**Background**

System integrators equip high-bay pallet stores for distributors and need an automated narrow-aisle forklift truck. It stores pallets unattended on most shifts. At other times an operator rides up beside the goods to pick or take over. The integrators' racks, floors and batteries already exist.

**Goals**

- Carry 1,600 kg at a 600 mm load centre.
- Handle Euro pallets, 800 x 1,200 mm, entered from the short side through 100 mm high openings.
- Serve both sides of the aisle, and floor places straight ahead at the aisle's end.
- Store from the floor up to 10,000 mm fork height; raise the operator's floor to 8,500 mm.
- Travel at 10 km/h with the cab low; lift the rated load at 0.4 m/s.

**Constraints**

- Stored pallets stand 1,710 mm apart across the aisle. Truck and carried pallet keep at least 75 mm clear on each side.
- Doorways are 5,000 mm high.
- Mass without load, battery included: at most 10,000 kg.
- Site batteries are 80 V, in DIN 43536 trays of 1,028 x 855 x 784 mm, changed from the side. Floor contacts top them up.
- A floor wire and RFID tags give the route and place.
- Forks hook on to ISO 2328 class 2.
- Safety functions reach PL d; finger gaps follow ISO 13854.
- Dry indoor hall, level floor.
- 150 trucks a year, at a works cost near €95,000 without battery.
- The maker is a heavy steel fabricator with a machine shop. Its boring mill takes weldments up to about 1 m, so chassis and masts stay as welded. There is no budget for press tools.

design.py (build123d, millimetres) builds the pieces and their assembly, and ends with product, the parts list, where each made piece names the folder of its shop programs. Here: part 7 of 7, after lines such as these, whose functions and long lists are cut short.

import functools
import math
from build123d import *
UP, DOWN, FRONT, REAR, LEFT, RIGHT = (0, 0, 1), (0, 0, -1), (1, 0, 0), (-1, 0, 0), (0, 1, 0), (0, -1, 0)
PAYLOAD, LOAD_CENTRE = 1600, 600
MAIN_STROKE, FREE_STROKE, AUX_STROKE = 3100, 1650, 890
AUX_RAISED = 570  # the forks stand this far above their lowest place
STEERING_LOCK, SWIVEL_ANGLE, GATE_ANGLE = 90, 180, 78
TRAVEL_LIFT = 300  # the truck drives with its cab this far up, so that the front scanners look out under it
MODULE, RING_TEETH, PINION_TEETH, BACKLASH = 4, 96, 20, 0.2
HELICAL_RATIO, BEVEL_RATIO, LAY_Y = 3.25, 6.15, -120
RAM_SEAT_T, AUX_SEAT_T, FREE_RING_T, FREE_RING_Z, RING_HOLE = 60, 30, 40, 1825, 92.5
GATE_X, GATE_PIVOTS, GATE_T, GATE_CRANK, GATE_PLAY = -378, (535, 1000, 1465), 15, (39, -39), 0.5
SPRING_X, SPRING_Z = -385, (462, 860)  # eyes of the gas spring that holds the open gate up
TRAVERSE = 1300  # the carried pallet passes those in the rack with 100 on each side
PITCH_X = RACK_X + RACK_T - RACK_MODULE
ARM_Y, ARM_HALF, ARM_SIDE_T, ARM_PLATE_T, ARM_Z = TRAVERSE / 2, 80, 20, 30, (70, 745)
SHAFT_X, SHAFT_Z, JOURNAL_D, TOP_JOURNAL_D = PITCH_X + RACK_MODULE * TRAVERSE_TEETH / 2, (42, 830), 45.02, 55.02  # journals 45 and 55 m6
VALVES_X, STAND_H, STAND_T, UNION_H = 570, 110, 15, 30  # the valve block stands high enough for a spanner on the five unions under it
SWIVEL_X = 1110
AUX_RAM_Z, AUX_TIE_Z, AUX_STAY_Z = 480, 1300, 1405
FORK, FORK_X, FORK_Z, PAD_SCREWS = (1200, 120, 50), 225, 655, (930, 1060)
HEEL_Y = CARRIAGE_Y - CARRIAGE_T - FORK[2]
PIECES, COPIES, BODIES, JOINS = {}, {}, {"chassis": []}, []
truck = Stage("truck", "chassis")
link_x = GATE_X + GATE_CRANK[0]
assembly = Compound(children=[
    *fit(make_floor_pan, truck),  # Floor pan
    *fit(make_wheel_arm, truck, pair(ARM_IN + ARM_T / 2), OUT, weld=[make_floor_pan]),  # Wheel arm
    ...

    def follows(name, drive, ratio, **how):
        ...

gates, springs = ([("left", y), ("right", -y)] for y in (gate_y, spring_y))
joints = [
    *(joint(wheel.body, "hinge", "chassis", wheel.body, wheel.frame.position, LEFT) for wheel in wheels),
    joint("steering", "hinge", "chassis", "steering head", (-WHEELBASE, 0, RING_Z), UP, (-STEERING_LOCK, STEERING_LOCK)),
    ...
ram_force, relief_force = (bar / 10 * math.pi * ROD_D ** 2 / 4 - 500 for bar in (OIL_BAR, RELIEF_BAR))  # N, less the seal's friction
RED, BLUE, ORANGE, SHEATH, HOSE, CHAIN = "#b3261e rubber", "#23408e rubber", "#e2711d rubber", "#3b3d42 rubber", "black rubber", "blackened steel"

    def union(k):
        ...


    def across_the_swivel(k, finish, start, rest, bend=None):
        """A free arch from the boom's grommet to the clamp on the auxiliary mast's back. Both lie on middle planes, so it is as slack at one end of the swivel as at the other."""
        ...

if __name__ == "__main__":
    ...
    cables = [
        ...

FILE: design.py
        across_the_swivel(0, HOSE, [union(4), (VALVES_X, ARM_Y, 215)], lambda p: [(p.X, p.Y, AUX_RAM_Z - AUX_SEAT_T - 12), (SWIVEL_X, ARM_Y + 16, AUX_RAM_Z - AUX_SEAT_T - 12)]),
    ]
    product = {
        "name": "Automated narrow-aisle turret truck",
        "yearly": 150,
        "pieces": PIECES,
        "bodies": BODIES,
        "joins": JOINS + [["Shaft bearing inner-1", "Torsion shaft-1", "press"]],
        "joints": joints,
        "loops": [{"between": [f"{side} gate link", f"{side} {bar}"], "at": [link_x, y, z + GATE_CRANK[1]], "axis": RIGHT} for side, y in gates for bar, z in zip(("low bar", "mid bar"), GATE_PIVOTS)]
        + [{"between": [f"{side} gate link", f"{side} spring tube"], "at": [SPRING_X, y, SPRING_Z[1]], "axis": RIGHT} for side, y in springs],
        "couples": [
            follows("steering pinion", "steering", -RING_TEETH / PINION_TEETH, between=["Pinion-1", "Ring gear-1"]),
            follows("lay shaft", "travel", BEVEL_RATIO, between=["Gearbox lay shaft-1", "Gearbox output-1"], unit=True),
            follows("traction rotor", "lay shaft", -HELICAL_RATIO, between=["Gearbox input-1", "Gearbox lay shaft-1"], unit=True),
            follows("inner stage", "main lift", 1, cable=True),
            follows("left free plunger", "cab lift", 0.5, cable=True),
            follows("right free plunger", "cab lift", 0.5, cable=True),
            follows("traverse shaft", "traverse", math.degrees(1 / (SHAFT_X - PITCH_X)), between=["Torsion shaft-1", "Rack-1"]),
            follows("auxiliary plunger", "auxiliary lift", 0.5, cable=True),
        ],
        "stops": [{"joint": "auxiliary lift", "at": 2 * AUX_STROKE - AUX_RAISED, "between": ["Ram piston-5", "Ram gland-5"]}],
        # The lifts' speeds are those without a load: with the rated one, the pump's 25 kW give the main lift 230 mm/s and the cab lift 550
        "drives": [
            {"joint": "travel", "by": ["Traction motor-1", "Traction rotor-1"], "rated": 450, "peak": 1500, "speed": 950, "brake": True, "with": "steering"},
            {"joint": "steering", "by": ["Steering motor-1", "Steering shaft-1"], "rated": 650, "peak": 1000, "speed": 45},
            {"joint": "main lift", "by": ["Main tube-1", "Main rod-1"], "rated": round(2 * ram_force, -3), "peak": round(2 * relief_force, -3), "speed": 300, "brake": True},
            {"joint": "cab lift", "by": ["Free tube-1", "Free rod-1"], "rated": round(ram_force, -3), "peak": round(relief_force, -3), "speed": 600, "brake": True},
            {"joint": "traverse", "by": ["Traverse motor-1", "Traverse rotor-1"], "rated": 5000, "peak": 6500, "speed": 400, "brake": True},
            {"joint": "swivel", "by": ["Swivel drum-1", "Swivel shaft-1"], "rated": 1400, "peak": 1500, "speed": 20, "brake": True},
            {"joint": "auxiliary lift", "by": ["Aux tube-1", "Aux rod-1"], "rated": round(ram_force / 2 - 500, -3), "peak": round(relief_force / 2, -3), "speed": 300, "brake": True},
        ],
        "tools": [{"on": "Fork-1", "at": [SWIVEL_X, ARM_Y + HEEL_Y - LOAD_CENTRE, FORK_Z], "payload_kg": PAYLOAD}],
        "rolls": {"along": FRONT, "wheels": [["left wheel", "Load tyre-1"], ["right wheel", "Load tyre-2"], ["travel", "Drive wheel-1"]], "driven_by": "travel"},
        "cables": cables,
        "order": truck.steps,
        "show": [
            {"move": {"cab lift": TRAVEL_LIFT, "auxiliary lift": 100 - AUX_RAISED}, "seconds": 0.6},
            {"move": {"travel": 240}, "seconds": 0.9},
            {"move": {"cab lift": 2 * FREE_STROKE}, "seconds": 1.2},
            {"move": {"main lift": 1200, "auxiliary lift": 500}, "seconds": 1.2},
            {"move": {"traverse": -TRAVERSE, "swivel": SWIVEL_ANGLE}, "seconds": 1.6},
            {"move": {"traverse": 0, "auxiliary lift": 650}, "seconds": 1},
            {"move": {"traverse": -TRAVERSE, "main lift": 0, "cab lift": TRAVEL_LIFT, "steering": 50}, "seconds": 1.6},
        ],
        "spec": {"grams": 8900000, "volts": 80},
    }
